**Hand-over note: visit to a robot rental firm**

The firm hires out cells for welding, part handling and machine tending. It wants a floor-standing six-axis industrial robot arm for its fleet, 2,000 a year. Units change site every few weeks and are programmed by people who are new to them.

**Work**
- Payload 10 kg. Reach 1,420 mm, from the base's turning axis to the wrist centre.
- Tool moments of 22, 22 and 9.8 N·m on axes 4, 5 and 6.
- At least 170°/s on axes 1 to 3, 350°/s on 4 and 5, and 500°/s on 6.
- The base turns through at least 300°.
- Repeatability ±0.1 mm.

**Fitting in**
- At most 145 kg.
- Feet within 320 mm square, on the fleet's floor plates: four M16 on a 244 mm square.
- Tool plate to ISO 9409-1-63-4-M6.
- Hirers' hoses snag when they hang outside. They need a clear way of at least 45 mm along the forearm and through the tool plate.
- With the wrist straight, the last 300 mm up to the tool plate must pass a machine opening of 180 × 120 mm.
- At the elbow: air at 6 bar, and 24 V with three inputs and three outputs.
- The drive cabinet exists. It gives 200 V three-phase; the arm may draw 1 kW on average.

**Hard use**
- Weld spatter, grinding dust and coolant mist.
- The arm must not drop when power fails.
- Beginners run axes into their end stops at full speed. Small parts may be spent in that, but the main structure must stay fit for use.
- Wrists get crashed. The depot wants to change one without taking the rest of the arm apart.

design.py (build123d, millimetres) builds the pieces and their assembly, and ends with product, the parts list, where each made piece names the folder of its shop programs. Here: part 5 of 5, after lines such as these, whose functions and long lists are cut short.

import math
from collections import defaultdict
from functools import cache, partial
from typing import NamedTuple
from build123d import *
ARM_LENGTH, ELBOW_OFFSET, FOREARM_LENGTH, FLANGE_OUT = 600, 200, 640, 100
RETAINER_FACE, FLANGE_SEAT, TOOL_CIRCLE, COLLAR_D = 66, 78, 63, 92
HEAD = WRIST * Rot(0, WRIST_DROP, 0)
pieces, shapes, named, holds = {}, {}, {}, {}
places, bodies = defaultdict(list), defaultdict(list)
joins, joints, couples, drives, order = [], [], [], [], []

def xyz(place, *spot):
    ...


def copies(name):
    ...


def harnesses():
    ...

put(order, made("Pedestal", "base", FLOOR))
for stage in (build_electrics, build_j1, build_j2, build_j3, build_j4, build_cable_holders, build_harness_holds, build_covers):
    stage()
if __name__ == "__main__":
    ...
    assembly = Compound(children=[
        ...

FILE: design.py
        *copies("Turret servo encoder"),  # Turret servo encoder
        *copies("Turret servo socket"),  # Turret servo socket
        *copies("Shoulder servo stator"),  # Shoulder servo stator
        *copies("Shoulder servo rotor"),  # Shoulder servo rotor
        *copies("Shoulder servo brake"),  # Shoulder servo brake
        *copies("Shoulder servo encoder"),  # Shoulder servo encoder
        *copies("Shoulder servo socket"),  # Shoulder servo socket
        *copies("O-ring 107x2"),  # O-ring 107x2
        *copies("J2 reducer case"),  # J2 reducer case
        *copies("J2 reducer carrier"),  # J2 reducer carrier
        *copies("J2 reducer crank"),  # J2 reducer crank
        *copies("O-ring 147x2"),  # O-ring 147x2
        *copies("J3 reducer case"),  # J3 reducer case
        *copies("J3 reducer carrier"),  # J3 reducer carrier
        *copies("J3 reducer crank"),  # J3 reducer crank
        *copies("O-ring 109x2"),  # O-ring 109x2
        *copies("Buffer 26x16"),  # Buffer 26x16
        *copies("Elbow servo stator"),  # Elbow servo stator
        *copies("Elbow servo rotor"),  # Elbow servo rotor
        *copies("Elbow servo brake"),  # Elbow servo brake
        *copies("Elbow servo encoder"),  # Elbow servo encoder
        *copies("Elbow servo socket"),  # Elbow servo socket
        *copies("O-ring 67x2"),  # O-ring 67x2
        *copies("Plug M6x8"),  # Plug M6x8
        *copies("Bearing NK20"),  # Bearing NK20
        *copies("Bearing 7202 inner ring"),  # Bearing 7202 inner ring
        *copies("Bearing 7202 outer ring"),  # Bearing 7202 outer ring
        *copies("Key 3x3x10"),  # Key 3x3x10
        *copies("Shaft nut M8x1"),  # Shaft nut M8x1
        *copies("Shaft nut M10x1"),  # Shaft nut M10x1
        *copies("Roll servo stator"),  # Roll servo stator
        *copies("Roll servo rotor"),  # Roll servo rotor
        *copies("Roll servo brake"),  # Roll servo brake
        *copies("Roll servo encoder"),  # Roll servo encoder
        *copies("O-ring 47x2"),  # O-ring 47x2
        *copies("Lip seal 76x84x4"),  # Lip seal 76x84x4
        *copies("Bearing RB11012 inner ring"),  # Bearing RB11012 inner ring
        *copies("Bearing RB11012 outer ring"),  # Bearing RB11012 outer ring
        *copies("O-ring 135x1.5"),  # O-ring 135x1.5
        *copies("Lip seal 118x132x7"),  # Lip seal 118x132x7
        *copies("Lip seal 65x72x4"),  # Lip seal 65x72x4
        *copies("Bearing RA6008 inner ring"),  # Bearing RA6008 inner ring
        *copies("Bearing RA6008 outer ring"),  # Bearing RA6008 outer ring
        *copies("Bearing 7001 inner ring"),  # Bearing 7001 inner ring
        *copies("Bearing 7001 outer ring"),  # Bearing 7001 outer ring
        *copies("Shim 12x18"),  # Shim 12x18
        *copies("Key 4x4x16"),  # Key 4x4x16
        *copies("O-ring 49x2"),  # O-ring 49x2
        *copies("Bearing RA7008 inner ring"),  # Bearing RA7008 inner ring
        *copies("Bearing RA7008 outer ring"),  # Bearing RA7008 outer ring
        *copies("Lip seal 54x62x4"),  # Lip seal 54x62x4
        *copies("O-ring 86x1.5"),  # O-ring 86x1.5
        *copies("Lip seal 75x83x4"),  # Lip seal 75x83x4
        *copies("O-ring 66x1.5"),  # O-ring 66x1.5
        *copies("Bearing NK17"),  # Bearing NK17
        *copies("Bearing NK15"),  # Bearing NK15
        *copies("Bearing 7201 inner ring"),  # Bearing 7201 inner ring
        *copies("Bearing 7201 outer ring"),  # Bearing 7201 outer ring
        *copies("Dowel 5x22"),  # Dowel 5x22
        *copies("Dowel 3x12"),  # Dowel 3x12
        *copies("Bearing 6801 inner ring"),  # Bearing 6801 inner ring
        *copies("Bearing 6801 outer ring"),  # Bearing 6801 outer ring
        *copies("Wave washer"),  # Wave washer
        *copies("Wrist servo stator"),  # Wrist servo stator
        *copies("Wrist servo rotor"),  # Wrist servo rotor
        *copies("Wrist servo brake"),  # Wrist servo brake
        *copies("Wrist servo encoder"),  # Wrist servo encoder
        *copies("O-ring 27x2"),  # O-ring 27x2
        *copies("Sight glass"),  # Sight glass
        *copies("O-ring 82x1.5"),  # O-ring 82x1.5
        *copies("O-ring 105x2"),  # O-ring 105x2
        *copies("Tool socket"),  # Tool socket
        *copies("Panel nut"),  # Panel nut
        *copies("Air fitting"),  # Air fitting
        *copies("P-clip 17"),  # P-clip 17
        *copies("Nut M5"),  # Nut M5
        *copies("Grommet 62"),  # Grommet 62
        *copies("P-clip 4"),  # P-clip 4
        *copies("P-clip 15"),  # P-clip 15
        *copies("P-clip 24"),  # P-clip 24
        *copies("P-clip 28"),  # P-clip 28
        *copies("Sheath bush"),  # Sheath bush
        *copies("P-clip 9"),  # P-clip 9
        *copies("Grommet 9"),  # Grommet 9
        *copies("Cable gland"),  # Cable gland
        *copies("Signal socket"),  # Signal socket
        *copies("Base socket"),  # Base socket
        *copies("Battery box"),  # Battery box
        *copies("Cell"),  # Cell
        *copies("Battery lid"),  # Battery lid
        *copies("Cap screw M3x16"),  # Cap screw M3x16
        *copies("Button screw M5x12"),  # Button screw M5x12
        *copies("Button screw M4x10"),  # Button screw M4x10
        *copies("Cap screw M10x60"),  # Cap screw M10x60
        *copies("Cap screw M8x25"),  # Cap screw M8x25
        *copies("Cap screw M8x60"),  # Cap screw M8x60
        *copies("Cap screw M6x25"),  # Cap screw M6x25
        *copies("Cap screw M10x55"),  # Cap screw M10x55
        *copies("Cap screw M8x55"),  # Cap screw M8x55
        *copies("Cap screw M8x35"),  # Cap screw M8x35
        *copies("Cap screw M6x45"),  # Cap screw M6x45
        *copies("Cap screw M5x30"),  # Cap screw M5x30
        *copies("Cap screw M4x45"),  # Cap screw M4x45
        *copies("Cap screw M5x16"),  # Cap screw M5x16
        *copies("Button screw M6x6"),  # Button screw M6x6
        *copies("Cap screw M4x12"),  # Cap screw M4x12
        *copies("Sunk screw M4x16"),  # Sunk screw M4x16
        *copies("Cap screw M4x16"),  # Cap screw M4x16
        *copies("Sunk screw M4x10"),  # Sunk screw M4x10
        *copies("Button screw M3x8"),  # Button screw M3x8
        *copies("Cap screw M5x20"),  # Cap screw M5x20
        *copies("Cap screw M4x20"),  # Cap screw M4x20
        *copies("Sunk screw M3x10"),  # Sunk screw M3x10
        *copies("Set screw M8x12"),  # Set screw M8x12
        *copies("Cap screw M5x60"),  # Cap screw M5x60
        *copies("Cap screw M3x10"),  # Cap screw M3x10
        *copies("Button screw M4x12"),  # Button screw M4x12
        *copies("Cap screw M5x55"),  # Cap screw M5x55
        *copies("Cap screw M5x25"),  # Cap screw M5x25
        *copies("Button screw M5x6"),  # Button screw M5x6
        *copies("Button screw M5x10"),  # Button screw M5x10
        *copies("Cap screw M8x12"),  # Cap screw M8x12
        *copies("Button screw M5x8"),  # Button screw M5x8
        *copies("Button screw M4x8"),  # Button screw M4x8
        *copies("Cap screw M6x12"),  # Cap screw M6x12
    ])

    product = {
        "name": "Six-axis hollow-wrist industrial robot, 10 kg, 1420 mm",
        "yearly": 2000,
        "pieces": pieces,
        "bodies": dict(bodies),
        "joins": joins,
        "joints": joints,
        "couples": couples,
        "drives": drives,
        "tools": [{"on": "Flange-1", "at": xyz(HEAD, FLANGE_OUT, 0, 0), "payload_kg": 10}],
        "harnesses": harnesses(),
        "order": order,
        "stands": False,
        "mounted": ["Pedestal-1"],
        "show": [
            {"move": {"J1": -60, "J2": 55, "J3": 0, "J5": -45}, "seconds": 1.4},
            {"move": {"J2": 20, "J3": 15, "J6": 180}, "seconds": 0.9},
            {"move": {"J1": 115, "J4": 90, "J5": 60}, "seconds": 1.6},
            {"move": {"J2": 60, "J3": 45, "J4": -100, "J6": -180}, "seconds": 1.3},
            {"move": {"J1": 0, "J2": 0, "J3": 0, "J4": 0, "J5": 0, "J6": 0}, "seconds": 1.5},
        ],
        "spec": {"grams": 130000, "volts": 200, "watts": 1000, "mates": [["Flange-1", f"PCD {TOOL_CIRCLE}"]],
                 "flows": [{"of": "air", "bar": 6, "in": xyz(named["AIR1"][1], 0, 0, -20), "out": xyz(named["AIR2"][1], 0, 0, -20), "bore": 2.5}],
                 "loads": [{"on": "Flange-1", "newtons": 98, "way": [0, 0, -1], "at": xyz(HEAD, FLANGE_OUT, 0, 0)},
                           *({"joint": axis, "newton_metres": moment} for axis, moment in (("J4", 22), ("J5", 22), ("J6", 9.8)))]},
    }
